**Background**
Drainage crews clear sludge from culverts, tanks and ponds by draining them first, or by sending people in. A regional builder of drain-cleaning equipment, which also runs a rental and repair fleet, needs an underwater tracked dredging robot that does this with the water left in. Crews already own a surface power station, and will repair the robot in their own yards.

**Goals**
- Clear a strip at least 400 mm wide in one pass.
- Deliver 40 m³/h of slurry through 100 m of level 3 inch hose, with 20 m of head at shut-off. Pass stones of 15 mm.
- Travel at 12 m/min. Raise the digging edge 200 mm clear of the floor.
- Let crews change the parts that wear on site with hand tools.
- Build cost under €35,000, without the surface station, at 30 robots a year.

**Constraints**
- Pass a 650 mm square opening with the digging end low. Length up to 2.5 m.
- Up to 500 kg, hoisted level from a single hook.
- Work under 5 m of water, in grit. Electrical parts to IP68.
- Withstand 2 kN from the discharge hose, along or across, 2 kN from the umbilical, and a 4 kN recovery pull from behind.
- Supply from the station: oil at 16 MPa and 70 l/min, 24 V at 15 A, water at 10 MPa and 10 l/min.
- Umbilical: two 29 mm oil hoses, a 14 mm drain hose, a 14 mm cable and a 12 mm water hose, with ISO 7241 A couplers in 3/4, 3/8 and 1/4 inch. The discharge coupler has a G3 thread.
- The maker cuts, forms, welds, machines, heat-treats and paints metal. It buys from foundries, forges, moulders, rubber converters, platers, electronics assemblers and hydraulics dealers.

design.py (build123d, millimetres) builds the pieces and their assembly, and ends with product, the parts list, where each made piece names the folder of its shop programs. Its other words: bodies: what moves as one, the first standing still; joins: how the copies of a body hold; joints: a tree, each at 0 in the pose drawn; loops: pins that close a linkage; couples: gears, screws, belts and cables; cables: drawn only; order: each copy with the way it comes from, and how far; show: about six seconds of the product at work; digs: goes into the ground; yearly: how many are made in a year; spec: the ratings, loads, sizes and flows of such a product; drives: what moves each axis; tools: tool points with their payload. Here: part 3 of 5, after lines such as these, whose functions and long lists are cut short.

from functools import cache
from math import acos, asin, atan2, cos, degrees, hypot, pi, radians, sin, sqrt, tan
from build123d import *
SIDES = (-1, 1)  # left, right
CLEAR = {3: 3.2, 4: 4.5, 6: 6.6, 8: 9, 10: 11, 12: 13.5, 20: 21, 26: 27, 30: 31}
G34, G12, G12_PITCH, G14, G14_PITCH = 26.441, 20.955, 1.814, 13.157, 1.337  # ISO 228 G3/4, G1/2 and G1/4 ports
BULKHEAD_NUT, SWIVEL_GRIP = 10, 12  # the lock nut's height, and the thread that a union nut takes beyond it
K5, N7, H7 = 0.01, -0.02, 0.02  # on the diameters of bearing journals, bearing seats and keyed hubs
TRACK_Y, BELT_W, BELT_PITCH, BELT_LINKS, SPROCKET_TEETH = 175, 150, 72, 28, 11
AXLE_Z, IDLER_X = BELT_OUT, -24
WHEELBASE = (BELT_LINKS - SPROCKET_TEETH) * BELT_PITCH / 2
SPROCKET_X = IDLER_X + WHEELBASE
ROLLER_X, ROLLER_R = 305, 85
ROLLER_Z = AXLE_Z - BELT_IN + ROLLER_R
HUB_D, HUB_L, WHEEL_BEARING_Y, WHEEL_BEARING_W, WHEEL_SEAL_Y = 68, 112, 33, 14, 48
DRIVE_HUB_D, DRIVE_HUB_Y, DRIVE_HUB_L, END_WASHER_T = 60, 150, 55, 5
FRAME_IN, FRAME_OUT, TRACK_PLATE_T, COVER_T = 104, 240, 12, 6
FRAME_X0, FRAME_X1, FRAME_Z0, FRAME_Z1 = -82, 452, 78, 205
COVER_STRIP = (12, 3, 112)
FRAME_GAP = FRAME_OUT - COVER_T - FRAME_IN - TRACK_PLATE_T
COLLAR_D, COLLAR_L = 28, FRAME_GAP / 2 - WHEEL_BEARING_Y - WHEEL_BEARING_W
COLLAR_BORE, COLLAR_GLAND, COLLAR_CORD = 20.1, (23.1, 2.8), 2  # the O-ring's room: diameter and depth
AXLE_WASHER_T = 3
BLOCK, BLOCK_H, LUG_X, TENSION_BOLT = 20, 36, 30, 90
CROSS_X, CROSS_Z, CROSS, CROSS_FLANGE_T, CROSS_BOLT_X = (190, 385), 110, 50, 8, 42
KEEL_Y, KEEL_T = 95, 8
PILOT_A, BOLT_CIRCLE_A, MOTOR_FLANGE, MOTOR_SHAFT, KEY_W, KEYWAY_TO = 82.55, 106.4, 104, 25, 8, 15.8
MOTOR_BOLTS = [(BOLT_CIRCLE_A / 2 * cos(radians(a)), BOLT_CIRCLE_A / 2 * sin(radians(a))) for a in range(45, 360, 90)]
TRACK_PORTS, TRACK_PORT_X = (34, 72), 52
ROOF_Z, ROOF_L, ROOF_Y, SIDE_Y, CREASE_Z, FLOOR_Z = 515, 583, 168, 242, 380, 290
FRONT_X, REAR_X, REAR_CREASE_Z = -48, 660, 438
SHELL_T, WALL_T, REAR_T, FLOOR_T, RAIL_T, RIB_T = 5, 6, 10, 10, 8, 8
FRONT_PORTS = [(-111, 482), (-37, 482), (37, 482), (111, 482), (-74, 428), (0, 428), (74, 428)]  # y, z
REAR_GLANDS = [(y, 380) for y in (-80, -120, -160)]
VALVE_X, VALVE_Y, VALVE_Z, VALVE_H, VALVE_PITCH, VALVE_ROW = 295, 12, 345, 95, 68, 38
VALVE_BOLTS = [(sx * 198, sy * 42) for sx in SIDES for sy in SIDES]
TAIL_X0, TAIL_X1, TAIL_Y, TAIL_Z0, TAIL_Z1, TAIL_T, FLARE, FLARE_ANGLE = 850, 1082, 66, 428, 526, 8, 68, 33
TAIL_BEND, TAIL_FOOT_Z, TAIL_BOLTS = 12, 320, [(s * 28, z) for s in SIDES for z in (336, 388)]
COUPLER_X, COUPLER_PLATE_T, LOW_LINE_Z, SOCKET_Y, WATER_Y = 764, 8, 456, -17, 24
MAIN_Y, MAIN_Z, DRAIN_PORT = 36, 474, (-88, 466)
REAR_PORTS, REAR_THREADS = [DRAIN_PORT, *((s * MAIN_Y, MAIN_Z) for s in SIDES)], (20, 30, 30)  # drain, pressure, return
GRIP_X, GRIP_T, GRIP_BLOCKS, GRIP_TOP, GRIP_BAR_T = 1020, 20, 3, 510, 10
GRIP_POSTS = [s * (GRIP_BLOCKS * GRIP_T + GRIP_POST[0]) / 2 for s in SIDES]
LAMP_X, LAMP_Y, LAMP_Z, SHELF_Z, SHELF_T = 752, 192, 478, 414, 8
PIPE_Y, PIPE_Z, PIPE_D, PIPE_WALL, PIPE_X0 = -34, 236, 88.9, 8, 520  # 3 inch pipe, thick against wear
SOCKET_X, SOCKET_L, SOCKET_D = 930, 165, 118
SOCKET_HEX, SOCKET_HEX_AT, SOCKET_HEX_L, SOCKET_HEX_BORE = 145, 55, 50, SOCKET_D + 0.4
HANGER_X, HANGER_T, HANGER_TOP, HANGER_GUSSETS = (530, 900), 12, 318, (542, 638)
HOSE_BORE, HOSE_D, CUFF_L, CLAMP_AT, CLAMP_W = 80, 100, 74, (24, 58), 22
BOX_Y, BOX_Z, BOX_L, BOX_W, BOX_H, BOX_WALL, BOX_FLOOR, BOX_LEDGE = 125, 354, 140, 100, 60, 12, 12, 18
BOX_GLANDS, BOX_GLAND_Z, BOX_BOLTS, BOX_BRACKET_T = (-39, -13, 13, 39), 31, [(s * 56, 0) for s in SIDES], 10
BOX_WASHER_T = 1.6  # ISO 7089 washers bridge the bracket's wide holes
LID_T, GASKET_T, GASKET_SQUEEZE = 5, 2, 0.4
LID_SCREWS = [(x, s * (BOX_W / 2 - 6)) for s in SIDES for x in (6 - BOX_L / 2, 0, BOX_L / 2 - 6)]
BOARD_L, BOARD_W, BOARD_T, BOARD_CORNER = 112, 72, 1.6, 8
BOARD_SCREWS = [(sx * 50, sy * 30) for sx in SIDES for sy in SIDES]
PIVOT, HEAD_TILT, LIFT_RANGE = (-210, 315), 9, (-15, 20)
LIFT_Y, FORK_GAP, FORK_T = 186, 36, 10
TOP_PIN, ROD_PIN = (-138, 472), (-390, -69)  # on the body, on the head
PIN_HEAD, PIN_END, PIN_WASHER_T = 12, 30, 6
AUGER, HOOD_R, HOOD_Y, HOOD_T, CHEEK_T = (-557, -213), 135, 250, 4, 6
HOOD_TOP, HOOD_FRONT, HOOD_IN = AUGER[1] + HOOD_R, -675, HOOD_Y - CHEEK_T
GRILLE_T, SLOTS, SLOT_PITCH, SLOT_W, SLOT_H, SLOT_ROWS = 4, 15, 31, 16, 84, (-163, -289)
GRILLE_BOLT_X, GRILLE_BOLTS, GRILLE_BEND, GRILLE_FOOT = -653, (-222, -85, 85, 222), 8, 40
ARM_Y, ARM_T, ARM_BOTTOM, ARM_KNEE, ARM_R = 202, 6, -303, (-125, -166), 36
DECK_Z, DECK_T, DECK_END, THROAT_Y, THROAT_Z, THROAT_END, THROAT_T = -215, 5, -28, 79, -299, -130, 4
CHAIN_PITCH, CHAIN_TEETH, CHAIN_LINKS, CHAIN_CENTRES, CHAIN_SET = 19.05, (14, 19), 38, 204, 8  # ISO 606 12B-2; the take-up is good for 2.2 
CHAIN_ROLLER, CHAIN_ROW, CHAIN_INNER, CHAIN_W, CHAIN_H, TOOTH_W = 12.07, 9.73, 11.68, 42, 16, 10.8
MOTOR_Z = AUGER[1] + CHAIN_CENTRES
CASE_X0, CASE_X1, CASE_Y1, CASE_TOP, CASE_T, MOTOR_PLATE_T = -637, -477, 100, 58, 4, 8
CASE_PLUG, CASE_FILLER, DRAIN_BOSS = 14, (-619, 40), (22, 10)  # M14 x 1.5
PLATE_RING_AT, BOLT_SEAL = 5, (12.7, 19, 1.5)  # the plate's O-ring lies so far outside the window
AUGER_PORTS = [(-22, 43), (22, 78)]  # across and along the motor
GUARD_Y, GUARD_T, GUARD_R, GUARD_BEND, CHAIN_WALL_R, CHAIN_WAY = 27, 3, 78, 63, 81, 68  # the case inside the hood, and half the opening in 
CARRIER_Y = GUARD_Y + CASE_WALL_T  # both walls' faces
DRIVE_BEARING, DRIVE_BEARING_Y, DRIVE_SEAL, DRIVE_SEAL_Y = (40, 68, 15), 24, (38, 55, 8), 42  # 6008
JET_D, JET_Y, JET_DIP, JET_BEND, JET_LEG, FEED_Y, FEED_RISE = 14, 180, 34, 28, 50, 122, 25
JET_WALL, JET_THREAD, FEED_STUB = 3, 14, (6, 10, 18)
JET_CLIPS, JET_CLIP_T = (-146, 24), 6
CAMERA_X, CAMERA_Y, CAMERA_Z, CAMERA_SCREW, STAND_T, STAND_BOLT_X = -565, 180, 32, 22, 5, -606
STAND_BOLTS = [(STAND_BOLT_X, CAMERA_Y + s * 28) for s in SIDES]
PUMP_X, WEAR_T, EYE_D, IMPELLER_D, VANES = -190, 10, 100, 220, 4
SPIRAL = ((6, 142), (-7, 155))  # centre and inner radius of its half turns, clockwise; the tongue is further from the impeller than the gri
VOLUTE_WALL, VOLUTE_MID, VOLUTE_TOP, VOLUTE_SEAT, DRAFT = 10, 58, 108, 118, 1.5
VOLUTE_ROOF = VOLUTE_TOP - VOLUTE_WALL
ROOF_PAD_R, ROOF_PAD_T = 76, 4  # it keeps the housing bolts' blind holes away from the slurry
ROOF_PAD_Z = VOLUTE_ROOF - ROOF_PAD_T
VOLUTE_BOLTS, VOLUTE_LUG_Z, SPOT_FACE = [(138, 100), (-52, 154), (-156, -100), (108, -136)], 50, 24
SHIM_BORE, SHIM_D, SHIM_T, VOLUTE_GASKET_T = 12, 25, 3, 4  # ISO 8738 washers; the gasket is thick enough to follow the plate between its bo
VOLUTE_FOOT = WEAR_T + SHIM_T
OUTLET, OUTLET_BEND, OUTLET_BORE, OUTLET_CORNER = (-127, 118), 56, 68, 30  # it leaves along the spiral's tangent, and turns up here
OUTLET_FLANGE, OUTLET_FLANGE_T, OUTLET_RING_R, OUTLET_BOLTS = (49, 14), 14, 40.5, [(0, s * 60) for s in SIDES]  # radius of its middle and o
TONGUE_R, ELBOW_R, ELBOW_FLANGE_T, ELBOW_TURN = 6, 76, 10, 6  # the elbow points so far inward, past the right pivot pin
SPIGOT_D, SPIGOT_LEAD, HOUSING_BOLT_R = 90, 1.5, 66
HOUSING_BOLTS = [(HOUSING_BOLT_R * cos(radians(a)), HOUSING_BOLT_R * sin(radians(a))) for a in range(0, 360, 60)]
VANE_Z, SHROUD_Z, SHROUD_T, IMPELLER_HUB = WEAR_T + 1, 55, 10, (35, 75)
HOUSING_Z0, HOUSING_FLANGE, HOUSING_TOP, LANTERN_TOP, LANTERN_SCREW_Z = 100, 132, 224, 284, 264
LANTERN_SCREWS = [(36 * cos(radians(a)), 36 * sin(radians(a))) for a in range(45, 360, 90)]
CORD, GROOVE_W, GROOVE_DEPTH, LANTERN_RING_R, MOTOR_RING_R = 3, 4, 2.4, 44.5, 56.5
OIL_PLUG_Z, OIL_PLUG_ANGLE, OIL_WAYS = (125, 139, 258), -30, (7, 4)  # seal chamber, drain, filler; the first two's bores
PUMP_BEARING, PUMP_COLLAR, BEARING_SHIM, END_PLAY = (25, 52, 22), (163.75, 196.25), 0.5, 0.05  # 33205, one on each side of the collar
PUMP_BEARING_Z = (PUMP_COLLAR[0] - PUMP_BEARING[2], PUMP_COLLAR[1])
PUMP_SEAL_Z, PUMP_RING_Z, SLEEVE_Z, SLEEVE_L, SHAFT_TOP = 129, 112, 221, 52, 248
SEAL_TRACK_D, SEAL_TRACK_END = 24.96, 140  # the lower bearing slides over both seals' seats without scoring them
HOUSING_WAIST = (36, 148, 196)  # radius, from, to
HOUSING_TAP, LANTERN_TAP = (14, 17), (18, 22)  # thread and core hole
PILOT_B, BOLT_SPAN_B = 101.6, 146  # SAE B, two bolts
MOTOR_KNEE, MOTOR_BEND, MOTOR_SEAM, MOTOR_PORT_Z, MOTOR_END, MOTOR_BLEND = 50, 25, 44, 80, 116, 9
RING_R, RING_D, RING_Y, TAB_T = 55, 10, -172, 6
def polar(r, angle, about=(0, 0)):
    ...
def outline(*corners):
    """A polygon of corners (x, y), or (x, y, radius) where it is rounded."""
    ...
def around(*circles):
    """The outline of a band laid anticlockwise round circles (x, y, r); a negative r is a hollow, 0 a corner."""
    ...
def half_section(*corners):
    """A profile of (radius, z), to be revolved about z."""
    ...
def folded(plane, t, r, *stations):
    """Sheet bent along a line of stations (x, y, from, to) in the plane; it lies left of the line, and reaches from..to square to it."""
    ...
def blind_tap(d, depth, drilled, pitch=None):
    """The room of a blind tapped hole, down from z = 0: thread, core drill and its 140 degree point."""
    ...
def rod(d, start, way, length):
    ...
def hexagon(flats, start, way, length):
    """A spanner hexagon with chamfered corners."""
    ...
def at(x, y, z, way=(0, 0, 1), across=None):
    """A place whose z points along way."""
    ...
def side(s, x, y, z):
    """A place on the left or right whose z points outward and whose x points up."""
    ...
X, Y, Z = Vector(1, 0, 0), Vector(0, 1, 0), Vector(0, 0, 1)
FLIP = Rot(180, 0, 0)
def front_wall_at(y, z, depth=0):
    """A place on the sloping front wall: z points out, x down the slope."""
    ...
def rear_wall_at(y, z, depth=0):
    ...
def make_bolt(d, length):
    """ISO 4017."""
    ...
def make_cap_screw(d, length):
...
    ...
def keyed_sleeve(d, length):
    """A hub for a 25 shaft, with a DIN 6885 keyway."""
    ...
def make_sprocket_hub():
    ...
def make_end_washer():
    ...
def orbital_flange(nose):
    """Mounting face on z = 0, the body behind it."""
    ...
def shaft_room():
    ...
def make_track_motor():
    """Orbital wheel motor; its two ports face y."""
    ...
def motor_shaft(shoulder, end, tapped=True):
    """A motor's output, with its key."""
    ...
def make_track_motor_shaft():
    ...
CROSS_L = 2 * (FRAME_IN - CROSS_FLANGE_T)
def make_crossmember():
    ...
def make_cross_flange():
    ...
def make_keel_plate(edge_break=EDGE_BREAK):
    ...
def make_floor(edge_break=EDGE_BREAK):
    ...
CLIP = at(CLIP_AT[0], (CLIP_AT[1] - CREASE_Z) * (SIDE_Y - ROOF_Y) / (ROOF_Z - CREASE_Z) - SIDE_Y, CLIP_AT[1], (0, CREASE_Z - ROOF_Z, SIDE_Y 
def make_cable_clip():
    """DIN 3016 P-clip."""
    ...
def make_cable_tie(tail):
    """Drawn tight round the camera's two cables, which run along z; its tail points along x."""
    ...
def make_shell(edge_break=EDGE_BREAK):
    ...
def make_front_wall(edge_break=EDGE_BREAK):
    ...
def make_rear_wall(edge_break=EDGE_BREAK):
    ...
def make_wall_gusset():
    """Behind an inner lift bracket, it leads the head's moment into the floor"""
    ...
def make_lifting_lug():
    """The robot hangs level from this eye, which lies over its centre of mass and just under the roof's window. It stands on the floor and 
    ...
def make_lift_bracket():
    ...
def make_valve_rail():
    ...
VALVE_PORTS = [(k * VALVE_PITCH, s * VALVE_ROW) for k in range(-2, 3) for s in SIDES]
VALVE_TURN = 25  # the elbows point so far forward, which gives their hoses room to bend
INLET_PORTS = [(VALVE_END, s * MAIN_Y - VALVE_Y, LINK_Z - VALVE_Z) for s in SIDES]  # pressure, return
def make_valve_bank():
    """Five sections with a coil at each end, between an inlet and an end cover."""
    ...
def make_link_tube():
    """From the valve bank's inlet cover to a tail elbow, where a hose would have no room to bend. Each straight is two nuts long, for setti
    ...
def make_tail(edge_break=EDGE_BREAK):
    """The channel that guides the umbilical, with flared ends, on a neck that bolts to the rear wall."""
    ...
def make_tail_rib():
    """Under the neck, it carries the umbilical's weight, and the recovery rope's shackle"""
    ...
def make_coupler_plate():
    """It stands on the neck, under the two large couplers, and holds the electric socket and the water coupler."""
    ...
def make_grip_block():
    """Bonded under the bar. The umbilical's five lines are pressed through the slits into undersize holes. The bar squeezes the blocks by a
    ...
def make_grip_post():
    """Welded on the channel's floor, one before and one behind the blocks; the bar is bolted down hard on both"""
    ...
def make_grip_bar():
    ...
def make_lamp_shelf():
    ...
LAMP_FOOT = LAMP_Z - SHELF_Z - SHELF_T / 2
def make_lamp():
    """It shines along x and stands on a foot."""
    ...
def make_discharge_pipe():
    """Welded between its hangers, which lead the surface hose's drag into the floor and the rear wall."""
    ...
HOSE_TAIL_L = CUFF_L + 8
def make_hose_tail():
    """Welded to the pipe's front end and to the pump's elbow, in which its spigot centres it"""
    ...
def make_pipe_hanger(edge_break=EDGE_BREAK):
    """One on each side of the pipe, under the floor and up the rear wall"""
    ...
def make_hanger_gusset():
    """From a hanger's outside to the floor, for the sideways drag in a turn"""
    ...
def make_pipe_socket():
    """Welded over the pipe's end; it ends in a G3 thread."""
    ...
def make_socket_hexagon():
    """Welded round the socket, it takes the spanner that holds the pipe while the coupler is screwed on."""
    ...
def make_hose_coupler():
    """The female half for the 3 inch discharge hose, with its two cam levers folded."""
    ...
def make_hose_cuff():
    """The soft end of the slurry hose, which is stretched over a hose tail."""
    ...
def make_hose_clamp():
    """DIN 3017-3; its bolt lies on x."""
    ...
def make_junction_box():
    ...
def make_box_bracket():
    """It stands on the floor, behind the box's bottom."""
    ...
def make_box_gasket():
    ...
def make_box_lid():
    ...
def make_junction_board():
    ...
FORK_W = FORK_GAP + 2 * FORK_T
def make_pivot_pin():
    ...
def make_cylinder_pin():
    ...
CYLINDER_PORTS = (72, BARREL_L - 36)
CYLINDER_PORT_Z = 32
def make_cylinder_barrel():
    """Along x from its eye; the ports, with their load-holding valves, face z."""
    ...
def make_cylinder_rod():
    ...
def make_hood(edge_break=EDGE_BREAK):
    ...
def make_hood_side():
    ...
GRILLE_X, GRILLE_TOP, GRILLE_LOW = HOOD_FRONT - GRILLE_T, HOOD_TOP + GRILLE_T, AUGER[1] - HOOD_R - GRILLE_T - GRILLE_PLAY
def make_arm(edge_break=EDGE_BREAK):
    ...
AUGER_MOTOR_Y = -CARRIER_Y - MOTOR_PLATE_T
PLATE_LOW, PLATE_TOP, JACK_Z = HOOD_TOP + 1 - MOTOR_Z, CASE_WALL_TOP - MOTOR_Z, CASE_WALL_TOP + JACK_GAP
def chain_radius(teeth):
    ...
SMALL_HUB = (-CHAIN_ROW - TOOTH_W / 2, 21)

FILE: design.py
def make_chain():
    """About the auger's sprocket, with the motor's along x."""
    small, large = map(chain_radius, CHAIN_TEETH)
    top = [Vector(*polar(small, 360 * k / CHAIN_TEETH[0], (CHAIN_CENTRES, 0))) for k in range(-3, 4)]
    low = [Vector(*polar(large, 180 + 360 * k / CHAIN_TEETH[1])) for k in range(-5, 6)]
    free = (CHAIN_LINKS - len(top) - len(low)) // 2 + 1
    rollers = top + low + [a + (b - a) * k / free for a, b in ((top[-1], low[0]), (low[-1], top[0])) for k in range(1, free)]
    middle, outer = CHAIN_ROW - CHAIN_INNER / 2, CHAIN_ROW + CHAIN_INNER / 2
    with BuildPart() as chain:
        for start, end in ((-CHAIN_W / 2, -outer), (-middle, middle), (outer, CHAIN_W / 2)):
            with BuildSketch(Plane.XY.offset(start)):
                add(around((0, 0, large + CHAIN_H / 2), (CHAIN_CENTRES, 0, small + CHAIN_H / 2)))
                add(around((0, 0, large - CHAIN_H / 2), (CHAIN_CENTRES, 0, small - CHAIN_H / 2)), mode=Mode.SUBTRACT)
            extrude(amount=end - start)
        add([rod(CHAIN_ROLLER, p - Z * outer, Z, 2 * outer) for p in rollers])
    return chain.part


AUGER_PORT_Z, AUGER_MOTOR_L = 66, 168


def make_auger_motor():
    with BuildPart() as motor:
        add(orbital_flange(6))
        revolve(half_section((0, -16), (44, -16), (44, -24), (62, -38), (62, -138), (60, -138), (60, -141), (62, -141), (62, -AUGER_MOTOR_L, 5), (0, -AUGER_MOTOR_L)), Axis.Z)
        with Locations((AUGER_PORT_Z - 20, 0, -62)):
            Box(40, 78, 72)
        add([hexagon(15, (*polar(45, k * 360 / 7), -AUGER_MOTOR_L), -Z, 8) for k in range(7)] + [rod(22, (0, 0, -AUGER_MOTOR_L), -Z, 4)])
        add(hexagon(8, (0, 0, 1 - AUGER_MOTOR_L), -Z, 6), mode=Mode.SUBTRACT)  # the drain plug's socket
        add([rod(G12, (AUGER_PORT_Z, y, -z), -X, 14) for y, z in AUGER_PORTS], mode=Mode.SUBTRACT)
        add(shaft_room(), mode=Mode.SUBTRACT)
    return motor.part


AUGER_SHAFT_END = SMALL_HUB[1] - 1 - AUGER_MOTOR_Y


def make_auger_motor_shaft():
    return motor_shaft(SMALL_HUB[0] - AUGER_MOTOR_Y, AUGER_SHAFT_END)


FEED_ON_PIPE = Rot(0, FEED_RISE - JET_DIP, 0) * at(-JET_D / 2, FEED_Y, 0, (-1, 0, 0))


def make_jet_pipe():
    """A U in its own xy plane: the middle along y, the legs toward x, each ending in M14 x 1.5."""
    leg = JET_BEND + JET_LEG
    with BuildPart() as pipe:
        with BuildLine():
            FilletPolyline((leg, -JET_Y), (0, -JET_Y), (0, JET_Y), (leg, JET_Y), radius=JET_BEND)
        with BuildSketch(Plane.YZ.offset(leg)):
            with Locations((-JET_Y, 0)):
                Circle(JET_D / 2)
                Circle(JET_D / 2 - JET_WALL, mode=Mode.SUBTRACT)
        sweep()
        add(FEED_ON_PIPE * rod(5, (0, 0, 1), -Z, JET_D / 2), mode=Mode.SUBTRACT)
    return pipe.part


GRILLE_CORNER = (HOOD_FRONT + GRILLE_BEND, HOOD_TOP - GRILLE_BEND)
JET_AT = polar(GRILLE_BEND + GRILLE_T + JET_D / 2, 90 + JET_DIP, GRILLE_CORNER)


def make_jet_clip():
    """A saddle over the jet pipe, on the grille's top edge."""
    toe, heel = (GRILLE_X, GRILLE_TOP - 34), (GRILLE_CORNER[0] + 12, GRILLE_TOP)
    with BuildPart() as clip:
        with BuildSketch(Plane.XZ):
            add(around((*JET_AT, JET_D / 2 + 5), (toe[0] - 4, toe[1], 0), (*toe, 0), (*heel, 0), (heel[0], heel[1] + 4, 0)))
            add(outline(toe, (heel[0], toe[1]), heel, (GRILLE_X, GRILLE_TOP, GRILLE_BEND + GRILLE_T)), mode=Mode.SUBTRACT)
            add(around((*JET_AT, JET_D / 2 + 0.2), (*GRILLE_CORNER, JET_D / 2 + 0.2)), mode=Mode.SUBTRACT)
        extrude(amount=JET_CLIP_T / 2, both=True)
    return clip.part


def make_feed_stub():
    return make_ring(*FEED_STUB)


JET_NOZZLE_L, WATER_END_L = 56, 18


def make_water_hose_end():
    """z = 0 on the stub's end."""
    bore, d, _ = FEED_STUB
    with BuildPart() as end:
        add([hexagon(17, (0, 0, -12), Z, 14), rod(12, (0, 0, 0), Z, WATER_END_L)])
        add([rod(d, (0, 0, 0), -Z, 12), rod(bore - 2, (0, 0, 0), Z, WATER_END_L)], mode=Mode.SUBTRACT)
    return end.part


def make_jet_nozzle():
    with BuildPart() as nozzle:
        revolve(half_section((0, 0), (10, 0), (10, 30), (12, 30), (12, 46), (9, 46), (9, JET_NOZZLE_L), (0, JET_NOZZLE_L)), Axis.Z)
        add(hexagon(22, (0, 0, 0), Z, 14))
        add([rod(JET_D, (0, 0, 0), Z, 12), rod(8, (0, 0, 0), Z, JET_NOZZLE_L)], mode=Mode.SUBTRACT)
    return nozzle.part


def make_jet_tip():
    with BuildPart() as tip:
        revolve(half_section((9, -8), (13, -8), (13, 12, 4), (0.5, 12), (0.5, 0), (9, 0)), Axis.Z)
    return tip.part


def make_camera_stand():
    foot, r = STAND_BOLT_X - 16, 52
    with BuildPart() as stand:
        add(folded(Plane.XZ, STAND_T, 6, (foot, HOOD_TOP, -r, r), (CAMERA_X + STAND_T, HOOD_TOP, -r, r), (CAMERA_X + STAND_T, CAMERA_Z, -r, r)))
        with BuildSketch(Plane.YZ.offset(CAMERA_X)):
            with Locations((0, CAMERA_Z)):
                Circle(r)
        extrude(amount=STAND_T)
        add([rod(CLEAR[6], (CAMERA_X, s * CAMERA_SCREW, CAMERA_Z), X, STAND_T) for s in SIDES], mode=Mode.SUBTRACT)
        add([rod(CLEAR[8], (x, y - CAMERA_Y, HOOD_TOP), Z, STAND_T) for x, y in STAND_BOLTS], mode=Mode.SUBTRACT)
    return stand.part


def make_camera():
    """It looks along z from its back at z = 0; x is up."""
    with BuildPart() as camera:
        revolve(half_section((0, 0), (38, 0, 3), (38, 78), (46, 78), (46, 100), (42, 100), (42, 116), (36, 116), (36, 110), (0, 110)), Axis.Z)
        revolve(half_section((41, 100), (44, 100), (52, 160), (49, 160)).rotate(Axis.Z, -65), Axis.Z, 130)  # visor
        add([rod(18, (30, 0, 40), X, 40), rod(14, (60, 0, 40), -Z, 24)])  # angled plug
        add([rod(6, (0, s * CAMERA_SCREW, 0), Z, 12) for s in SIDES], mode=Mode.SUBTRACT)
    return camera.part


# ---------------------------------------------------------------- pump

def spiral(section, past=0):
    """Half turns of section(inner radius); the second runs on from the first, and past its own end by so many degrees."""
    (x0, r0), (x1, r1) = SPIRAL
    return (Pos(x0, 0, 0) * Solid.revolve(section(r0), 180, Axis.Z)).fuse(Pos(x1, 0, 0) * Solid.revolve(section(r1), 180 + past, -Axis.Z)).clean()


OUTLET_FACE = Pos(*OUTLET, VOLUTE_SEAT)


def outlet(wall, start, low, high, corner, end):
    """From the spiral's last section, between the heights low and high, it narrows to the bore and turns up to the height end."""
    (x, y), width = OUTLET, OUTLET_BORE + 2 * wall
    section = lambda height, r: outline(*((sx * width / 2, sz * height / 2, r) for sx, sz in ((-1, -1), (1, -1), (1, 1), (-1, 1))))
    bore, knee, rise = section(width, OUTLET_CORNER + wall), y - OUTLET_BEND, VOLUTE_MID + OUTLET_BEND
    first, last = Pos(x, start, (low + high) / 2) * (Plane.XZ * section(high - low, corner)), Pos(x, knee, VOLUTE_MID) * (Plane.XZ * bore)
    return Solid.make_loft([first.outer_wire(), last.outer_wire()], ruled=True).fuse(Solid.revolve(last, 90, Axis((0, knee, rise), X)), Solid.extrude(Pos(x, y, rise) * bore, Z * (end - rise)))


def outlet_flange():
    middle, ear = OUTLET_FLANGE
    return around((*OUTLET_BOLTS[0], ear), (0, 0, middle), (*OUTLET_BOLTS[1], ear), (0, 0, middle))

def volute_outside(stock=0):
    # no fillets where the lugs and the outlet meet the wall
    lean = tan(radians(DRAFT))
    low, seat = VOLUTE_FOOT - stock, VOLUTE_SEAT + stock
    with BuildPart() as outside:
        add(spiral(lambda r: half_section((0, low), (r + VOLUTE_WALL - lean * (VOLUTE_MID - low), low), (r + VOLUTE_WALL, VOLUTE_MID),
                                          (r + VOLUTE_WALL - lean * (VOLUTE_TOP - VOLUTE_MID), VOLUTE_TOP, 14), (0, VOLUTE_TOP)), 5))
        revolve(half_section((0, VOLUTE_TOP - 2), (96, VOLUTE_TOP - 2), (96, VOLUTE_TOP), (88, VOLUTE_TOP, 5), (88 - (seat - VOLUTE_TOP) * 0.3, seat), (0, seat)), Axis.Z)
        for x, y in VOLUTE_BOLTS:
            lug = lambda z, less: (Pos(0, 0, z) * around((x, y, 17 - less), (0.7 * x, 0.7 * y, 26 - less))).outer_wire()
            add(Solid.make_loft([lug(low, lean * (VOLUTE_MID - low)), lug(VOLUTE_MID, 0)], ruled=True))
        add(outlet(VOLUTE_WALL - 1, 8, VOLUTE_FOOT + 1, VOLUTE_TOP - 1, 14, VOLUTE_SEAT - 1))
        extrude(Pos(*OUTLET, seat) * outlet_flange(), -OUTLET_FLANGE_T - stock)
        extrude(OUTLET_FACE * around((*OUTLET_BOLTS[0], OUTLET_FLANGE[1] - 1), (0, -20, 30)), -40)  # fills the crook of the bend, for the inner bolt
    return outside.part


def volute_room(low=0, end=VOLUTE_SEAT):
    with BuildPart() as room:
        add(spiral(lambda r: half_section((0, low), (r - tan(radians(DRAFT)) * (VOLUTE_ROOF - low), low), (r, VOLUTE_ROOF, 8), (0, VOLUTE_ROOF))))
        add(outlet(0, 0, VOLUTE_FOOT + 7, VOLUTE_ROOF - 1, 8, end))
        fillet(room.edges().filter_by(GeomType.HYPERBOLA), TONGUE_R)  # the tongue is blunt all round the outlet's mouth
        revolve(half_section((0, ROOF_PAD_Z), (ROOF_PAD_R, ROOF_PAD_Z), (ROOF_PAD_R + ROOF_PAD_T, VOLUTE_ROOF), (0, VOLUTE_ROOF)), Axis.Z, mode=Mode.SUBTRACT)
    return room.part


def make_volute():
    with BuildPart() as volute:
        add(volute_outside())
        add(volute_room(), mode=Mode.SUBTRACT)
        r = SPIGOT_D / 2
        revolve(half_section((0, VOLUTE_SEAT - 40), (r, VOLUTE_SEAT - 40), (r, VOLUTE_SEAT - SPIGOT_LEAD), (r + SPIGOT_LEAD, VOLUTE_SEAT), (0, VOLUTE_SEAT)), Axis.Z, mode=Mode.SUBTRACT)
        add([rod(CLEAR[10], (x, y, 0), Z, VOLUTE_MID) for x, y in VOLUTE_BOLTS], mode=Mode.SUBTRACT)
        add([rod(SPOT_FACE, (x, y, VOLUTE_LUG_Z), Z, 10) for x, y in VOLUTE_BOLTS], mode=Mode.SUBTRACT)
        add([Pos(x, y, VOLUTE_SEAT) * blind_tap(10, *HOUSING_TAP) for x, y in HOUSING_BOLTS], mode=Mode.SUBTRACT)
        add([OUTLET_FACE * Pos(x, y, 0) * blind_tap(10, *HOUSING_TAP) for x, y in OUTLET_BOLTS], mode=Mode.SUBTRACT)
        add(OUTLET_FACE * face_groove(OUTLET_RING_R, 0), mode=Mode.SUBTRACT)
    return volute.part


def make_elbow_flange(stock=0):
    """Faced after it is welded to the elbow"""
    with BuildPart() as flange:
        with BuildSketch(Plane.XY.offset(-stock)):
            add(outlet_flange())
            Circle(PIPE_D / 2 - PIPE_WALL, mode=Mode.SUBTRACT)
            with Locations(*OUTLET_BOLTS):
                Circle(CLEAR[10] / 2, mode=Mode.SUBTRACT)
        extrude(amount=ELBOW_FLANGE_T + stock)
    return flange.part


def make_discharge_elbow():
    """EN 10253-2. It sends the slurry hose aft at the pivot's height, where the lift hardly draws on it"""
    with BuildPart() as elbow:
        with BuildSketch():
            Circle(PIPE_D / 2)
            Circle(PIPE_D / 2 - PIPE_WALL, mode=Mode.SUBTRACT)
        revolve(axis=Axis((ELBOW_R, 0, 0), Y), revolution_arc=90)
    return elbow.part


def volute_plan():
    """The outline of the volute's foot, with an ear for each bolt."""
    (x0, r0), (x1, r1) = ((x, r + VOLUTE_WALL) for x, r in SPIRAL)
    with BuildSketch() as plan:
        with BuildLine():
            end, start = polar(r1, 175, (x1, 0)), polar(r0, 165, (x0, 0))
            ThreePointArc(start, (x0, r0), (x0 + r0, 0))
            ThreePointArc((x1 + r1, 0), (x1, -r1), end)
            Line(end, start)
        make_face()
        with Locations(*VOLUTE_BOLTS):
            Circle(22)
    return plan.face()


def make_wear_plate():
    with BuildPart() as plate:
        with BuildSketch():
            add(volute_plan())
            with Locations(*VOLUTE_BOLTS):
                Circle(CLEAR[10] / 2, mode=Mode.SUBTRACT)
            Circle(EYE_D / 2, mode=Mode.SUBTRACT)
        extrude(amount=WEAR_T)
    return plate.part


def make_volute_gasket():
    """A shim in each of its ears limits the squeeze, and sets the gap under the vanes; thinner ones, with a gasket to suit, close it up as they wear."""
    with BuildPart() as gasket:
        with BuildSketch():
            add(volute_plan())
            with Locations(*VOLUTE_BOLTS):
                Circle(SHIM_D / 2 + 0.5, mode=Mode.SUBTRACT)
        extrude(amount=VOLUTE_GASKET_T)
        add(spiral(lambda r: half_section((0, 0), (r - 2, 0), (r - 2, VOLUTE_GASKET_T), (0, VOLUTE_GASKET_T))), mode=Mode.SUBTRACT)
    return gasket.part


def vane_face(t):
    """Swept back from the eye, for clockwise running."""
    spine = Edge.make_three_point_arc(polar(44, 0), polar(74, 52), polar(IMPELLER_D / 2 - 9, 92))
    return Face(spine.offset_2d(t / 2))


def impeller_casting(stock=0):
    r, top, low = IMPELLER_D / 2 + stock, SHROUD_Z + SHROUD_T, VANE_Z - stock
    lean = tan(radians(DRAFT))
    with BuildPart() as casting:
        revolve(half_section((0, IMPELLER_HUB[0] - stock), (21 - stock / 4, IMPELLER_HUB[0] - stock), (26, SHROUD_Z), (r, SHROUD_Z), (r - stock / 4, top), (26, top, 3),
                             (23.5 - stock / 4, IMPELLER_HUB[1] + stock), (0, IMPELLER_HUB[1] + stock)), Axis.Z)
        vane = Solid.make_loft([(Pos(0, 0, z) * vane_face(12 - 2 * lean * (SHROUD_Z - z))).outer_wire() for z in (low, SHROUD_Z)], ruled=True)
        with PolarLocations(0, VANES):
            add(vane)
        root = casting.faces().filter_by(Plane.XY).filter_by(lambda f: abs(f.center().Z - SHROUD_Z) < 0.01)[0]
        fillet([edge for wire in root.inner_wires() for edge in wire.edges()], 2.5)
    return casting.part


IMPELLER_KEYWAY = (6, 12.8)  # DIN 6885: width, and floor from the axis


def make_impeller():
    """Its rim is turned true to the bore, and it is balanced to G6.3 by dressing the shroud's back, which is left out"""
    with BuildPart() as impeller:
        add(impeller_casting())
        add(rod(20, (0, 0, 0), Z, 100), mode=Mode.SUBTRACT)
        Box(*reversed(IMPELLER_KEYWAY), 100, align=(Align.MIN, Align.CENTER, Align.MIN), mode=Mode.SUBTRACT)
    return impeller.part


SHAFT_KEYS = ((6, 6, 28, 6.5, 55), (KEY_W, 7, 20, 8.5, SHAFT_TOP - 13))  # width, height, length, floor, z
SHAFT_END, KEY_PRESS = 10, 0.03  # P9 keyseats


def make_pump_shaft():
    low, high = IMPELLER_HUB
    collar, seat, track = PUMP_COLLAR, (25 + K5) / 2, SEAL_TRACK_D / 2
    with BuildPart() as shaft:
        revolve(half_section((0, SHAFT_END), (6.5, SHAFT_END), (8, SHAFT_END + 1.5), (8, low + 1), (9.5, low + 1), (10, low + 1.5), (10, high), (12, high), (track, high + 0.5),
                             (track, SEAL_TRACK_END), (seat, SEAL_TRACK_END + 0.5), (seat, collar[0]), (15.5, collar[0]), (15.5, collar[1]), (seat, collar[1]),
                             (seat, SHAFT_TOP - 0.5), (12, SHAFT_TOP), (0, SHAFT_TOP)), Axis.Z)
        add([Pos(floor, 0, z) * make_key(w - KEY_PRESS, h, length) for w, h, length, floor, z in SHAFT_KEYS], mode=Mode.SUBTRACT)
    return shaft.part


# One serves the chamber between face seal and lip seal, the other drains the bearings' room
OIL_HOLES = [Rot(0, 0, OIL_PLUG_ANGLE) * at(r, 0, z, (1, 0, 0)) for r, z in zip((82, 50), OIL_PLUG_Z)]
OIL_FILLER = at(60, 0, OIL_PLUG_Z[2], (1, 0, 0))  # filled to here, the oil stands 36 over the upper bearing, with air above it to swell into
OIL_TAP = (10, 13)  # thread and core hole of M8 x 1


def face_groove(r, z):
    return Pos(0, 0, z - GROOVE_DEPTH) * make_ring(2 * r - GROOVE_W, 2 * r + GROOVE_W, GROOVE_DEPTH)


def make_bearing_housing():
    spigot, seat, low, top = SPIGOT_D / 2 - 0.025, (PUMP_BEARING[1] + N7) / 2, HOUSING_Z0, HOUSING_TOP
    waist, hip, neck = HOUSING_WAIST
    with BuildPart() as housing:
        revolve(half_section((20.5, low), (spigot - 1, low), (spigot, low + 1), (spigot, PUMP_RING_Z - 2), (42.5, PUMP_RING_Z - 2), (42.5, PUMP_RING_Z + 2), (spigot, PUMP_RING_Z + 2), (spigot, VOLUTE_SEAT),
                             (81, VOLUTE_SEAT), (82, VOLUTE_SEAT + 1), (82, HOUSING_FLANGE - 1), (81, HOUSING_FLANGE), (50, HOUSING_FLANGE), (50, hip), (waist, hip), (waist, neck), (50, neck),
                             (50, top - 1), (49, top), (seat + 1, top), (seat, top - 1),
                             (seat, PUMP_BEARING_Z[0]), (21, PUMP_BEARING_Z[0]), (21, PUMP_SEAL_Z), (18, PUMP_SEAL_Z), (18, low + 13), (15, low + 13), (15, low + 8), (20, low + 8), (20, low + 0.5)), Axis.Z)
        with Locations(*((x, y, HOUSING_FLANGE) for x, y in HOUSING_BOLTS)):
            Hole(CLEAR[10] / 2, HOUSING_FLANGE - VOLUTE_SEAT)
        add([Pos(x, y, top) * blind_tap(8, *LANTERN_TAP) for x, y in LANTERN_SCREWS], mode=Mode.SUBTRACT)
        for hole, way in zip(OIL_HOLES, OIL_WAYS):
            add([hole * blind_tap(8, *OIL_TAP, 1), hole * rod(way, (0, 0, 0), -Z, hypot(hole.position.X, hole.position.Y))], mode=Mode.SUBTRACT)
        add(face_groove(LANTERN_RING_R, top), mode=Mode.SUBTRACT)
    return housing.part


BEARINGS_TOP = PUMP_BEARING_Z[1] + PUMP_BEARING[2]


def make_lantern():
    """Bearing cap and motor seat; the shim under its spigot is picked to set the bearings' end play."""
    low, top, pilot = BEARINGS_TOP + BEARING_SHIM + END_PLAY, LANTERN_TOP, PILOT_B / 2 + 0.025
    with BuildPart() as lantern:
        revolve(half_section((22.5, low), (25.5, low), (25.96, low + 0.46), (25.96, HOUSING_TOP), (49, HOUSING_TOP), (50, HOUSING_TOP + 1), (50, top - 42), (60, top - 32), (60, top - 14), (87, top - 14),
                             (88, top - 13), (88, top - 1), (87, top), (pilot + 1, top), (pilot, top - 1), (pilot, LANTERN_SCREW_Z), (26, LANTERN_SCREW_Z), (26, HOUSING_TOP + 6), (22.5, HOUSING_TOP + 2)), Axis.Z)
        add([OIL_FILLER * rod(d, (0, 0, 0), -Z, depth) for d, depth in ((8, OIL_TAP[0]), (7, OIL_FILLER.position.X))], mode=Mode.SUBTRACT)
        add([rod(CLEAR[8], (x, y, HOUSING_TOP), Z, LANTERN_SCREW_Z - HOUSING_TOP) for x, y in LANTERN_SCREWS], mode=Mode.SUBTRACT)
        add([rod(12, (0, s * BOLT_SPAN_B / 2, top), -Z, 14) for s in SIDES], mode=Mode.SUBTRACT)  # M12
        add(face_groove(MOTOR_RING_R, top), mode=Mode.SUBTRACT)
    return lantern.part


SLEEVE_D, SLEEVE_SCREW_Z = 43, SHAFT_KEYS[1][4] - SLEEVE_Z


def make_coupling_sleeve():
    with BuildPart() as sleeve:
        add(keyed_sleeve(SLEEVE_D, SLEEVE_L))
        add(rod(6, (0, 0, SLEEVE_SCREW_Z), X, 30), mode=Mode.SUBTRACT)  # M6
    return sleeve.part


MOTOR_NECK = Pos(0, 0, MOTOR_KNEE) * Rot(0, -MOTOR_BEND, 0)
PUMP_PORTS = [MOTOR_NECK * side(s, 0, 62, MOTOR_PORT_Z) for s in SIDES] + [at(-62, 0, 36, (-1, 0, 0))]  # pressure, return, case drain


def make_pump_motor():
    """Bent-axis piston motor; its shaft points down."""
    with BuildPart() as motor:
        with BuildSketch():
            add(around((0, -BOLT_SPAN_B / 2, 15), (0, 0, 61), (0, BOLT_SPAN_B / 2, 15), (0, 0, 61)))
            with GridLocations(0, BOLT_SPAN_B, 1, 2):
                Circle(7, mode=Mode.SUBTRACT)
        extrude(amount=16)
        add(rod(PILOT_B, (0, 0, 0), -Z, 9))
        revolve(half_section((0, 16), (58, 16), (60, 40), (56, MOTOR_KNEE), (0, MOTOR_KNEE)), Axis.Z)
        with Locations((0, 0, MOTOR_KNEE)):
            Sphere(55.5)
        add(MOTOR_NECK * Solid.make_cone(54, 46, 56))
        with BuildPart(mode=Mode.PRIVATE) as cover:
            extrude(Plane.YZ * outline((-44, 50, 14), (44, 50, 14), (58, 60, 14), (58, MOTOR_END - 16, 14), (36, MOTOR_END, 14), (-36, MOTOR_END, 14), (-58, MOTOR_END - 16, 14), (-58, 60, 14)), 46, both=True)
            fillet([edge for face in cover.faces().filter_by(Plane.YZ) for edge in face.edges()], MOTOR_BLEND)
        add(MOTOR_NECK * cover.part)
        add(MOTOR_NECK * rod(106, (0, 0, MOTOR_SEAM), Z, 8))  # the flange under the end cover
        extrude(Pos(0, 0, 16) * outline((-61, -14, 6), (-40, -14), (-40, 14), (-61, 14, 6)), 56)  # the rib that carries the drain port
        add([port * rod(36, (0, 0, 0), -Z, 6) for port in PUMP_PORTS[:2]])
        add(MOTOR_NECK * hexagon(50, (0, 0, MOTOR_END), Z, 8))
        add([MOTOR_NECK * hexagon(13, (sx * 30, sy * 24, MOTOR_END), Z, 5) for sx in SIDES for sy in SIDES])
        add(PUMP_PORTS[2] * rod(40, (0, 0, 0), -Z, 20))
        add([port * rod(G12, (0, 0, 0), -Z, 14) for port in PUMP_PORTS], mode=Mode.SUBTRACT)
        add(FLIP * shaft_room(), mode=Mode.SUBTRACT)
    return motor.part


def make_pump_motor_shaft():
    return motor_shaft(LANTERN_TOP - SLEEVE_Z - SLEEVE_L - 1, LANTERN_TOP - SHAFT_TOP - 1, False)


def make_ring_tab():
    with BuildPart() as tab:
        with BuildSketch():
            add(outline((-52, -38, 6), (-52, -76, 10), (-32, RING_Y + RING_R - 22, 8), (32, RING_Y + RING_R - 22, 8), (52, -76, 10), (52, -38, 6)))
            Circle(52, mode=Mode.SUBTRACT)
            with Locations(*HOUSING_BOLTS[4:]):
                Circle(CLEAR[10] / 2, mode=Mode.SUBTRACT)
        extrude(amount=TAB_T)
    return tab.part


def make_lifting_ring():
    """A handle for the pump, when it is taken off the deck; its ends are welded together and to the tab."""
    with BuildPart() as ring:
        Torus(RING_R, RING_D / 2)
    return ring.part


# ---------------------------------------------------------------- places

HEAD = Pos(PIVOT[0], 0, PIVOT[1]) * Rot(0, HEAD_TILT, 0)
PUMP = HEAD * Pos(PUMP_X, 0, DECK_Z)
PUMP_MOTOR = PUMP * Pos(0, 0, LANTERN_TOP)
AUGER_AXIS = HEAD * side(1, AUGER[0], 0, AUGER[1])
AUGER_MOTOR = HEAD * side(1, AUGER[0], AUGER_MOTOR_Y, MOTOR_Z)
MOTOR_PLATE = HEAD * at(AUGER[0], AUGER_MOTOR_Y, MOTOR_Z, (0, -1, 0), (1, 0, 0))
CASE_WALLS = [HEAD * at(AUGER[0], s * CARRIER_Y, AUGER[1], (0, s, 0), (-s, 0, 0)) for s in SIDES]
JACK = HEAD * Pos(AUGER[0], -CARRIER_Y, JACK_Z)
CASE_DRAIN = HEAD * Pos(AUGER[0], 0, AUGER[1] - GUARD_R - DRAIN_BOSS[1])
AUGER_HALVES = [HEAD * side(s, AUGER[0], 0, AUGER[1]) for s in SIDES]
AUGER_BEARINGS = [HEAD * at(AUGER[0], s * HOOD_IN, AUGER[1], (0, -s, 0)) for s in SIDES]
CAP = HEAD * side(1, AUGER[0], CASE_Y1, MOTOR_Z)
COVER_END = CAP * Rot(0, 0, -90)
CAMERA = HEAD * at(CAMERA_X, CAMERA_Y, CAMERA_Z, (-1, 0, 0))
JET = HEAD * Pos(JET_AT[0], 0, JET_AT[1]) * Rot(0, 0, 180) * Rot(0, JET_DIP, 0)
NOZZLES = [JET * at(JET_BEND + JET_LEG - 10, -s * JET_Y, 0, (1, 0, 0)) for s in SIDES]
FEED = JET * FEED_ON_PIPE
WATER_END = FEED * Pos(0, 0, FEED_STUB[2])
ROD_EYE = (HEAD * Pos(ROD_PIN[0], 0, ROD_PIN[1])).position
CYLINDER_WAY = (ROD_EYE - Vector(TOP_PIN[0], 0, TOP_PIN[1])).normalized()
CYLINDER_UP = (CYLINDER_WAY.Z, 0, -CYLINDER_WAY.X)
BARRELS = [at(TOP_PIN[0], s * LIFT_Y, TOP_PIN[1], CYLINDER_UP, CYLINDER_WAY) for s in SIDES]
RODS = [at(ROD_EYE.X, s * LIFT_Y, ROD_EYE.Z, CYLINDER_UP, CYLINDER_WAY) for s in SIDES]
PIVOT_PINS = [side(s, PIVOT[0], LIFT_Y + FORK_W / 2, PIVOT[1]) for s in SIDES]
CYLINDER_PINS = [side(s, TOP_PIN[0], LIFT_Y + FORK_W / 2, TOP_PIN[1]) for s in SIDES] + [side(s, ROD_EYE.X, ARM_Y + FORK_T, ROD_EYE.Z) for s in SIDES]
BOSSES = [side(s, PIVOT[0], LIFT_Y, PIVOT[1]) for s in SIDES]
IDLERS = [side(s, IDLER_X, TRACK_Y, AXLE_Z) for s in SIDES]
ROLLERS = [side(s, ROLLER_X, TRACK_Y, ROLLER_Z) for s in SIDES]
WHEELS = IDLERS + ROLLERS
WHEEL_ENDS = [wheel * end for wheel in WHEELS for end in (Pos(0, 0, 0), FLIP)]  # outer, inner
TRACK_MOTORS = [side(s, SPROCKET_X, FRAME_IN, AXLE_Z) for s in SIDES]
SHAFT_ENDS = [side(s, SPROCKET_X, DRIVE_HUB_Y + DRIVE_HUB_L, AXLE_Z) for s in SIDES] + [HEAD * side(1, AUGER[0], SMALL_HUB[1], MOTOR_Z)]
TENSIONERS = [(s, y) for s in SIDES for y in (FRAME_OUT + BLOCK / 2, FRAME_IN - BLOCK / 2)]
VALVE = Pos(VALVE_X, VALVE_Y, VALVE_Z)
BOX = at(REAR_X + 2 - BOX_H, BOX_Y, BOX_Z, (1, 0, 0), (0, -1, 0))  # its lid opens through the rear wall
LAMPS = [Pos(LAMP_X, s * LAMP_Y, LAMP_Z) for s in SIDES]
LONG_TIE = Pos(24, -256, 330) * Rot(0, 4, 0) * at(0, 0, 0, (1, 0, 0))
SHORT_TIES = [HEAD * at(-215, -241, 4, (1, 0, 0)), HEAD * Pos(-330, -223, 4) * Rot(0, -9, -21) * at(0, 0, 0, (1, 0, 0)), Pos(272, -254, 386) * Rot(0, -15, 5) * at(0, 0, 0, (1, 0, 0))]
SOCKET = at(SOCKET_X, PIPE_Y, PIPE_Z, (1, 0, 0))
ELBOW = PUMP * OUTLET_FACE * Pos(0, 0, ELBOW_FLANGE_T)
CUFFS = [ELBOW * Rot(0, 0, -ELBOW_TURN) * at(ELBOW_R + HOSE_TAIL_L, 0, ELBOW_R, (-1, 0, 0), (0, 0, -1)), at(PIPE_X0 - HOSE_TAIL_L, PIPE_Y, PIPE_Z, (1, 0, 0), (0, 1, 0))]
UMBILICAL = at(COUPLER_X, SOCKET_Y, LOW_LINE_Z, (1, 0, 0))
WATER_UNION = at(COUPLER_X, WATER_Y, LOW_LINE_Z, (-1, 0, 0))
GLANDS = [BOX * side(-1, x, BOX_W / 2, BOX_GLAND_Z) for x in BOX_GLANDS] + [at(REAR_X, y, z, (1, 0, 0)) for y, z in REAR_GLANDS]
BULKHEADS = [front_wall_at(y, z) for y, z in FRONT_PORTS] + [rear_wall_at(y, z) for y, z in REAR_PORTS]
STUD_TIPS = [p * Pos(0, 0, -fitting[1]) * FLIP for p, fitting in zip(BULKHEADS, (*FRONT_FITTINGS, *REAR_FITTINGS))]
LOCK_NUTS = [p * Pos(0, 0, -t) * FLIP for p, t in zip(BULKHEADS, 7 * [WALL_T] + 3 * [REAR_T])]
SWIVEL_ENDS, PUMP_SWIVEL_ENDS, DRAIN_SWIVEL = [STUD_TIPS[k] for k in (0, 2, 4, 6, 7)], STUD_TIPS[1:4:2], STUD_TIPS[5] * Rot(0, 0, -40)
MAIN_COUPLERS = [hose_mouth(p, TAIL_ELBOW) for p in BULKHEADS[8:]]  # pressure, return
DRAIN_COUPLING, WATER_COUPLING = hose_mouth(BULKHEADS[7], DRAIN_ELBOW), WATER_UNION * Pos(0, 0, -WATER_BULKHEAD[1]) * FLIP
GRIP = Pos(GRIP_X, 0, GRIP_TOP)
VALVE_ELBOWS = [VALVE * at(x, y, VALVE_H, (0, 0, 1), (-abs(y) * tan(radians(VALVE_TURN)), y, 0)) for x, y in VALVE_PORTS]
AUGER_ELBOWS = [AUGER_MOTOR * at(AUGER_PORT_Z, y, -z, (1, 0, 0), (0, 1, 0)) for y, z in AUGER_PORTS]
PUMP_ELBOWS = [PUMP_MOTOR * port * Rot(0, 0, turn) for port, turn in zip(PUMP_PORTS, (-145, -90, 180))]
INLET_STUDS = [VALVE * at(*p, (1, 0, 0)) for p in INLET_PORTS]
TRACK_STUBS = [at(SPROCKET_X - TRACK_PORT_X, s * (FRAME_IN - z), AXLE_Z, (-1, 0, 0)) for s in SIDES for z in TRACK_PORTS]
CYLINDER_ELBOWS = [barrel * Pos(x, 0, CYLINDER_PORT_Z) * Rot(0, 0, turn) for barrel, turns in zip(BARRELS, ((-135, -135), (25, 30))) for x, turn in zip(CYLINDER_PORTS, turns)]

if __name__ == "__main__":
    wheel_inner, wheel_outer = make_bearing(20, 47, WHEEL_BEARING_W)
    pump_inner, pump_outer = make_bearing(*PUMP_BEARING)
    drive_inner, drive_outer = make_ball_bearing(*DRIVE_BEARING)
    bolt, cap_screw, nut, ring = make_bolt, make_cap_screw, make_nut, make_ring

    def each(piece, places):
        return [place * piece for place in places]

    def both(piece, x, y, z, frame=Pos(0, 0, 0)):
        return [frame * Pos(x, s * y, z) * piece for s in SIDES]

    assembly = Compound(children=[
        Pos(0, 0, FLOOR_Z) * make_floor(),  # Floor-1
        Pos(0, 0, 0) * make_shell(),  # Shell-1
        Pos(0, 0, 0) * make_front_wall(),  # Front wall-1
        Pos(0, 0, 0) * make_rear_wall(),  # Rear wall-1
        *both(make_keel_plate(), 0, KEEL_Y - KEEL_T / 2, 0),  # Keel plate
        *each(make_crossmember(), [Pos(x, 0, CROSS_Z) for x in CROSS_X]),  # Crossmember
        *each(make_cross_flange(), [Pos(x, s * (FRAME_IN - CROSS_FLANGE_T / 2), CROSS_Z) for s in SIDES for x in CROSS_X]),  # Cross flange
        *each(make_dowel(), [side(s, x, CROSS_L / 2, CROSS_Z) for s in SIDES for x in CROSS_X]),  # Frame dowel
        *each(make_lift_bracket(), [Pos(0, s * (LIFT_Y + k * (FORK_GAP + FORK_T) / 2), 0) for s in SIDES for k in (1, -1)]),  # Lift bracket
        *both(make_wall_gusset(), 0, LIFT_Y - (FORK_GAP + FORK_T) / 2, 0),  # Wall gusset
        BOX * make_box_bracket(),  # Box bracket-1
        Pos(0, 0, 0) * make_lifting_lug(),  # Lifting lug-1
        *each(make_valve_rail(), [Pos(VALVE_X + x, VALVE_Y, 0) for x, _ in VALVE_BOLTS[::2]]),  # Valve rail
        *each(make_lamp_shelf(), [Pos(LAMP_X, s * LAMP_Y, SHELF_Z) * Rot(90 - 90 * s, 0, 0) for s in SIDES]),  # Lamp shelf
        *both(make_pipe_hanger(), 0, (PIPE_D + HANGER_T) / 2, 0, Pos(0, PIPE_Y, 0)),  # Pipe hanger
        *each(make_hanger_gusset(), [Pos(x, PIPE_Y + s * (PIPE_D / 2 + HANGER_T), 0) * Rot(0, 0, 90 - 90 * s) for s in SIDES for x in HANGER_GUSSETS]),  # Hanger gusset
        Pos(PIPE_X0, PIPE_Y, PIPE_Z) * make_discharge_pipe(),  # Discharge pipe-1
        CUFFS[0] * make_hose_tail(),  # Elbow tail-1
        CUFFS[1] * make_hose_tail(),  # Hose tail-1
        SOCKET * make_pipe_socket(),  # Pipe socket-1
        SOCKET * Pos(0, 0, SOCKET_HEX_AT) * Rot(0, 0, 30) * make_socket_hexagon(),  # Socket hexagon-1
        SOCKET * Pos(0, 0, SOCKET_L) * Rot(0, 0, 90) * make_hose_coupler(),  # Hose coupler-1
        *each(make_hose_cuff(), CUFFS),  # Hose cuff
        *each(make_hose_clamp(), [p * Pos(0, 0, z) for p in CUFFS for z in CLAMP_AT]),  # Hose clamp
        Pos(0, 0, 0) * make_tail(),  # Tail-1
        Pos(0, 0, 0) * make_tail_rib(),  # Tail rib-1
        Pos(COUPLER_X, 0, 0) * make_coupler_plate(),  # Coupler plate-1
        *each(bolt(10, 20), [at(REAR_X + TAIL_T, y, z, (1, 0, 0)) for y, z in TAIL_BOLTS]),  # Tail bolt
        MAIN_COUPLERS[0] * make_coupler_socket(*MAIN_COUPLER),  # Quick coupler-1
        MAIN_COUPLERS[0] * make_coupler_plug(*MAIN_COUPLER),  # Coupler plug-1
        MAIN_COUPLERS[1] * make_coupler_nipple(*MAIN_COUPLER),  # Return nipple-1
        MAIN_COUPLERS[1] * make_hose_socket(*MAIN_COUPLER),  # Return socket-1
        *each(make_hose_guard(), [coupler_mouth(p, MAIN_COUPLER) for p in MAIN_COUPLERS]),  # Hose guard
        WATER_COUPLING * make_coupler_socket(*SMALL_COUPLER),  # Small coupler-1
        WATER_COUPLING * make_coupler_plug(*SMALL_COUPLER),  # Small plug-1

        DRAIN_COUPLING * make_coupler_nipple(*DRAIN_COUPLER),  # Drain nipple-1
        DRAIN_COUPLING * make_hose_socket(*DRAIN_COUPLER),  # Drain socket-1
        WATER_UNION * make_hose_end(*WATER_BULKHEAD),  # Water union-1
        UMBILICAL * make_umbilical_socket(),  # Umbilical socket-1
        UMBILICAL * make_umbilical_plug(),  # Umbilical plug-1
        *each(make_grip_post(), [GRIP * Pos(x, 0, 0) for x in GRIP_POSTS]),  # Grip post
        *each(make_grip_block(), [Pos(GRIP_X + (k - (GRIP_BLOCKS - 1) / 2) * GRIP_T, 0, 0) for k in range(GRIP_BLOCKS)]),  # Grip block
        GRIP * make_grip_bar(),  # Grip bar-1
        *each(bolt(10, 25), [GRIP * Pos(x, 0, GRIP_BAR_T) for x in GRIP_POSTS]),  # Grip bolt
        *each(make_hose_end(*BULKHEAD), [BULKHEADS[k] for k in (0, 2, 4, 5, 6)]),  # Bulkhead elbow
        *each(make_hose_end(*PUMP_BULKHEAD), BULKHEADS[1:4:2]),  # Pump bulkhead
        BULKHEADS[7] * make_tail_elbow(*DRAIN_ELBOW),  # Drain elbow-1
        *each(make_tail_elbow(*TAIL_ELBOW, True), BULKHEADS[8:]),  # Tail elbow
        *each(nut(20, BULKHEAD_NUT), [LOCK_NUTS[k] for k in (0, 2, 4, 5, 6, 7)] + [UMBILICAL * Pos(0, 0, COUPLER_PLATE_T), WATER_UNION * Pos(0, 0, -COUPLER_PLATE_T) * FLIP]),  # Bulkhead nut
        *each(nut(26, BULKHEAD_NUT), LOCK_NUTS[1:4:2]),  # Pump bulkhead nut
        *each(nut(30, BULKHEAD_NUT), LOCK_NUTS[8:]),  # Tail elbow nut
        *each(make_swivel_end(*SWIVEL_END), SWIVEL_ENDS),  # Swivel end
        *each(make_swivel_end(*PUMP_SWIVEL_END), PUMP_SWIVEL_ENDS),  # Pump swivel end
        DRAIN_SWIVEL * make_swivel_end(*SWIVEL_ELBOW),  # Swivel elbow-1
        *each(make_inlet_stud(), INLET_STUDS),  # Inlet stud
        *both(make_link_tube(), 0, MAIN_Y, 0),  # Link tube
        *each(make_union_nut(), [p for stud, tip in zip(INLET_STUDS, STUD_TIPS[8:]) for p in (stud * Pos(0, 0, sum(INLET_STUD[1:])), tip)]),  # Union nut
        *each(make_lamp(), LAMPS),  # Lamp
        *each(bolt(10, 20), [p * Pos(0, 0, -LAMP_FOOT - SHELF_T) * FLIP for p in LAMPS]),  # Lamp bolt
        VALVE * make_valve_bank(),  # Valve bank-1
        *each(cap_screw(8, 20), [VALVE * Pos(x, y, 12) for x, y in VALVE_BOLTS]),  # Valve screw
        *each(make_hose_end(*PORT_ELBOW), VALVE_ELBOWS + AUGER_ELBOWS),  # Port elbow
        *each(make_hose_end(*PORT_STUB), TRACK_STUBS),  # Port stub
        BOX * make_junction_box(),  # Junction box-1
        BOX * Pos(0, 0, BOX_LEDGE) * make_junction_board(),  # Junction board-1
        *each(cap_screw(3, 8), [BOX * Pos(x, y, BOX_LEDGE + BOARD_T) for x, y in BOARD_SCREWS]),  # Board screw
        BOX * Pos(0, 0, BOX_H) * make_box_gasket(),  # Box gasket-1
        BOX * Pos(0, 0, BOX_H + GASKET_T - GASKET_SQUEEZE) * make_box_lid(),  # Box lid-1
        *each(cap_screw(4, 16), [BOX * Pos(x, y, BOX_H + GASKET_T - GASKET_SQUEEZE + LID_T) for x, y in LID_SCREWS]),  # Lid screw
        *each(ring(8.4, 16, BOX_WASHER_T), [BOX * Pos(x, y, -BOX_BRACKET_T) * FLIP for x, y in BOX_BOLTS]),  # Box washer
        *each(bolt(8, 20), [BOX * Pos(x, y, -BOX_BRACKET_T - BOX_WASHER_T) * FLIP for x, y in BOX_BOLTS]),  # Box bolt
        *each(make_gland(), GLANDS),  # Gland
        CLIP * make_cable_clip(),  # Cable clip-1
        CLIP * Pos(0, 0, 3) * bolt(6, 16),  # Clip bolt-1
        CLIP * Pos(0, 0, -SHELL_T) * FLIP * nut(6, locking=True),  # Clip nut-1
        LONG_TIE * make_cable_tie(135),  # Long cable tie-1
        *each(make_cable_tie(14), SHORT_TIES),  # Short cable tie

        *both(make_track_plate(), 0, FRAME_IN + TRACK_PLATE_T / 2, 0),  # Track plate
        Pos(0, -TRACK_Y, 0) * make_left_track_cover(),  # Left track cover-1
        Pos(0, TRACK_Y, 0) * make_right_track_cover(),  # Right track cover-1
        *both(make_cover_strip(), FRAME_X1, FRAME_OUT + COVER_STRIP[1] / 2, FRAME_Z0),  # Cover strip
        *each(bolt(12, 20), [at(x + k * CROSS_BOLT_X, s * CROSS_L / 2, CROSS_Z, (0, -s, 0)) for s in SIDES for x in CROSS_X for k in SIDES]),  # Frame bolt
        *both(make_belt(), IDLER_X + WHEELBASE / 2, TRACK_Y, AXLE_Z),  # Belt
        *each(make_wheel_hub(), WHEELS),  # Wheel hub
        *each(make_idler_disc(), IDLERS),  # Idler disc
        *each(make_roller_disc(), ROLLERS),  # Roller disc
        *each(make_wheel_axle(), WHEELS),  # Wheel axle
        *each(wheel_inner, [p * Pos(0, 0, WHEEL_BEARING_Y) for p in WHEEL_ENDS]),  # Wheel bearing inner
        *each(wheel_outer, [p * Pos(0, 0, WHEEL_BEARING_Y) for p in WHEEL_ENDS]),  # Wheel bearing outer
        *each(ring(COLLAR_D, 47, 7), [p * Pos(0, 0, WHEEL_SEAL_Y) for p in WHEEL_ENDS]),  # Wheel seal
        *each(make_axle_collar(), [p * Pos(0, 0, (FRAME_GAP - COLLAR_L) / 2) for p in WHEEL_ENDS]),  # Axle collar
        *each(make_o_ring(10 + COLLAR_CORD / 2, COLLAR_CORD), [p * Pos(0, 0, FRAME_GAP / 2 - COLLAR_L + COLLAR_GLAND[1] / 2) for p in WHEEL_ENDS]),  # Collar O-ring
        *each(make_set_screw(8, 8), [p * HUB_PLUG for p in WHEELS]),  # Hub plug
        *each(make_tension_block(), [side(s, IDLER_X, y, AXLE_Z) for s, y in TENSIONERS]),  # Tension block
        *each(make_tension_lug(), [side(s, LUG_X, y, AXLE_Z) for s, y in TENSIONERS]),  # Tension lug
        *each(bolt(10, TENSION_BOLT), [at(IDLER_X + BLOCK / 2 + TENSION_BOLT, s * y, AXLE_Z, (1, 0, 0)) for s, y in TENSIONERS]),  # Tension screw
        *each(nut(10), [at(LUG_X + BLOCK / 2, s * y, AXLE_Z, (1, 0, 0)) for s, y in TENSIONERS]),  # Tension nut
        *each(ring(13, 37, AXLE_WASHER_T), [side(s, IDLER_X, FRAME_OUT + BLOCK, AXLE_Z) for s in SIDES] + [side(s, ROLLER_X, FRAME_OUT, ROLLER_Z) for s in SIDES]),  # Axle washer
        *each(bolt(12, 45), [p for s in SIDES for p in (side(s, IDLER_X, FRAME_OUT + BLOCK + AXLE_WASHER_T, AXLE_Z), side(s, IDLER_X, FRAME_IN - BLOCK, AXLE_Z) * FLIP)]),  # Idler bolt
        *each(bolt(12, 25), [p for s in SIDES for p in (side(s, ROLLER_X, FRAME_OUT + AXLE_WASHER_T, ROLLER_Z), side(s, ROLLER_X, FRAME_IN, ROLLER_Z) * FLIP)]),  # Roller bolt
        *each(make_track_motor(), [p * Rot(0, 0, 90 + 90 * s) for p, s in zip(TRACK_MOTORS, SIDES)]),  # Track motor
        *each(make_track_motor_shaft(), TRACK_MOTORS),  # Track motor shaft
        *each(bolt(12, 25), [p * Pos(a, b, t) for p, t in zip(TRACK_MOTORS + [AUGER_MOTOR], (TRACK_PLATE_T, TRACK_PLATE_T, MOTOR_PLATE_T + BOLT_SEAL[2])) for a, b in MOTOR_BOLTS]),  # Motor bolt
        *each(make_sprocket_hub(), [side(s, SPROCKET_X, DRIVE_HUB_Y, AXLE_Z) for s in SIDES]),  # Sprocket hub
        *each(make_sprocket(), [side(s, SPROCKET_X, TRACK_Y, AXLE_Z) for s in SIDES]),  # Sprocket
        *each(make_end_washer(), SHAFT_ENDS),  # End washer
        *each(bolt(8, 20), [p * Pos(0, 0, END_WASHER_T) for p in SHAFT_ENDS]),  # End bolt

        *each(make_pivot_pin(), PIVOT_PINS),  # Pivot pin
        *each(make_cylinder_pin(), CYLINDER_PINS),  # Cylinder pin
        *each(ring(17, 40, PIN_WASHER_T), [p * Pos(0, 0, -FORK_W) * FLIP for p in PIVOT_PINS + CYLINDER_PINS]),  # Pin washer
        *each(nut(16, locking=True), [p * Pos(0, 0, -FORK_W - PIN_WASHER_T) * FLIP for p in PIVOT_PINS + CYLINDER_PINS]),  # Pin nut
        *each(make_cylinder_barrel(), BARRELS),  # Cylinder barrel
        *each(make_cylinder_rod(), RODS),  # Cylinder rod
        *each(make_hose_end(*CYLINDER_ELBOW, True), CYLINDER_ELBOWS[:2]),  # Cylinder tee
        *each(make_hose_end(*CYLINDER_ELBOW), CYLINDER_ELBOWS[2:]),  # Cylinder elbow

        HEAD * make_hood(),  # Hood-1
        *both(make_hood_side(), 0, HOOD_Y - CHEEK_T / 2, 0, HEAD),  # Hood side
        *both(make_arm(), 0, ARM_Y - ARM_T / 2, 0, HEAD),  # Arm
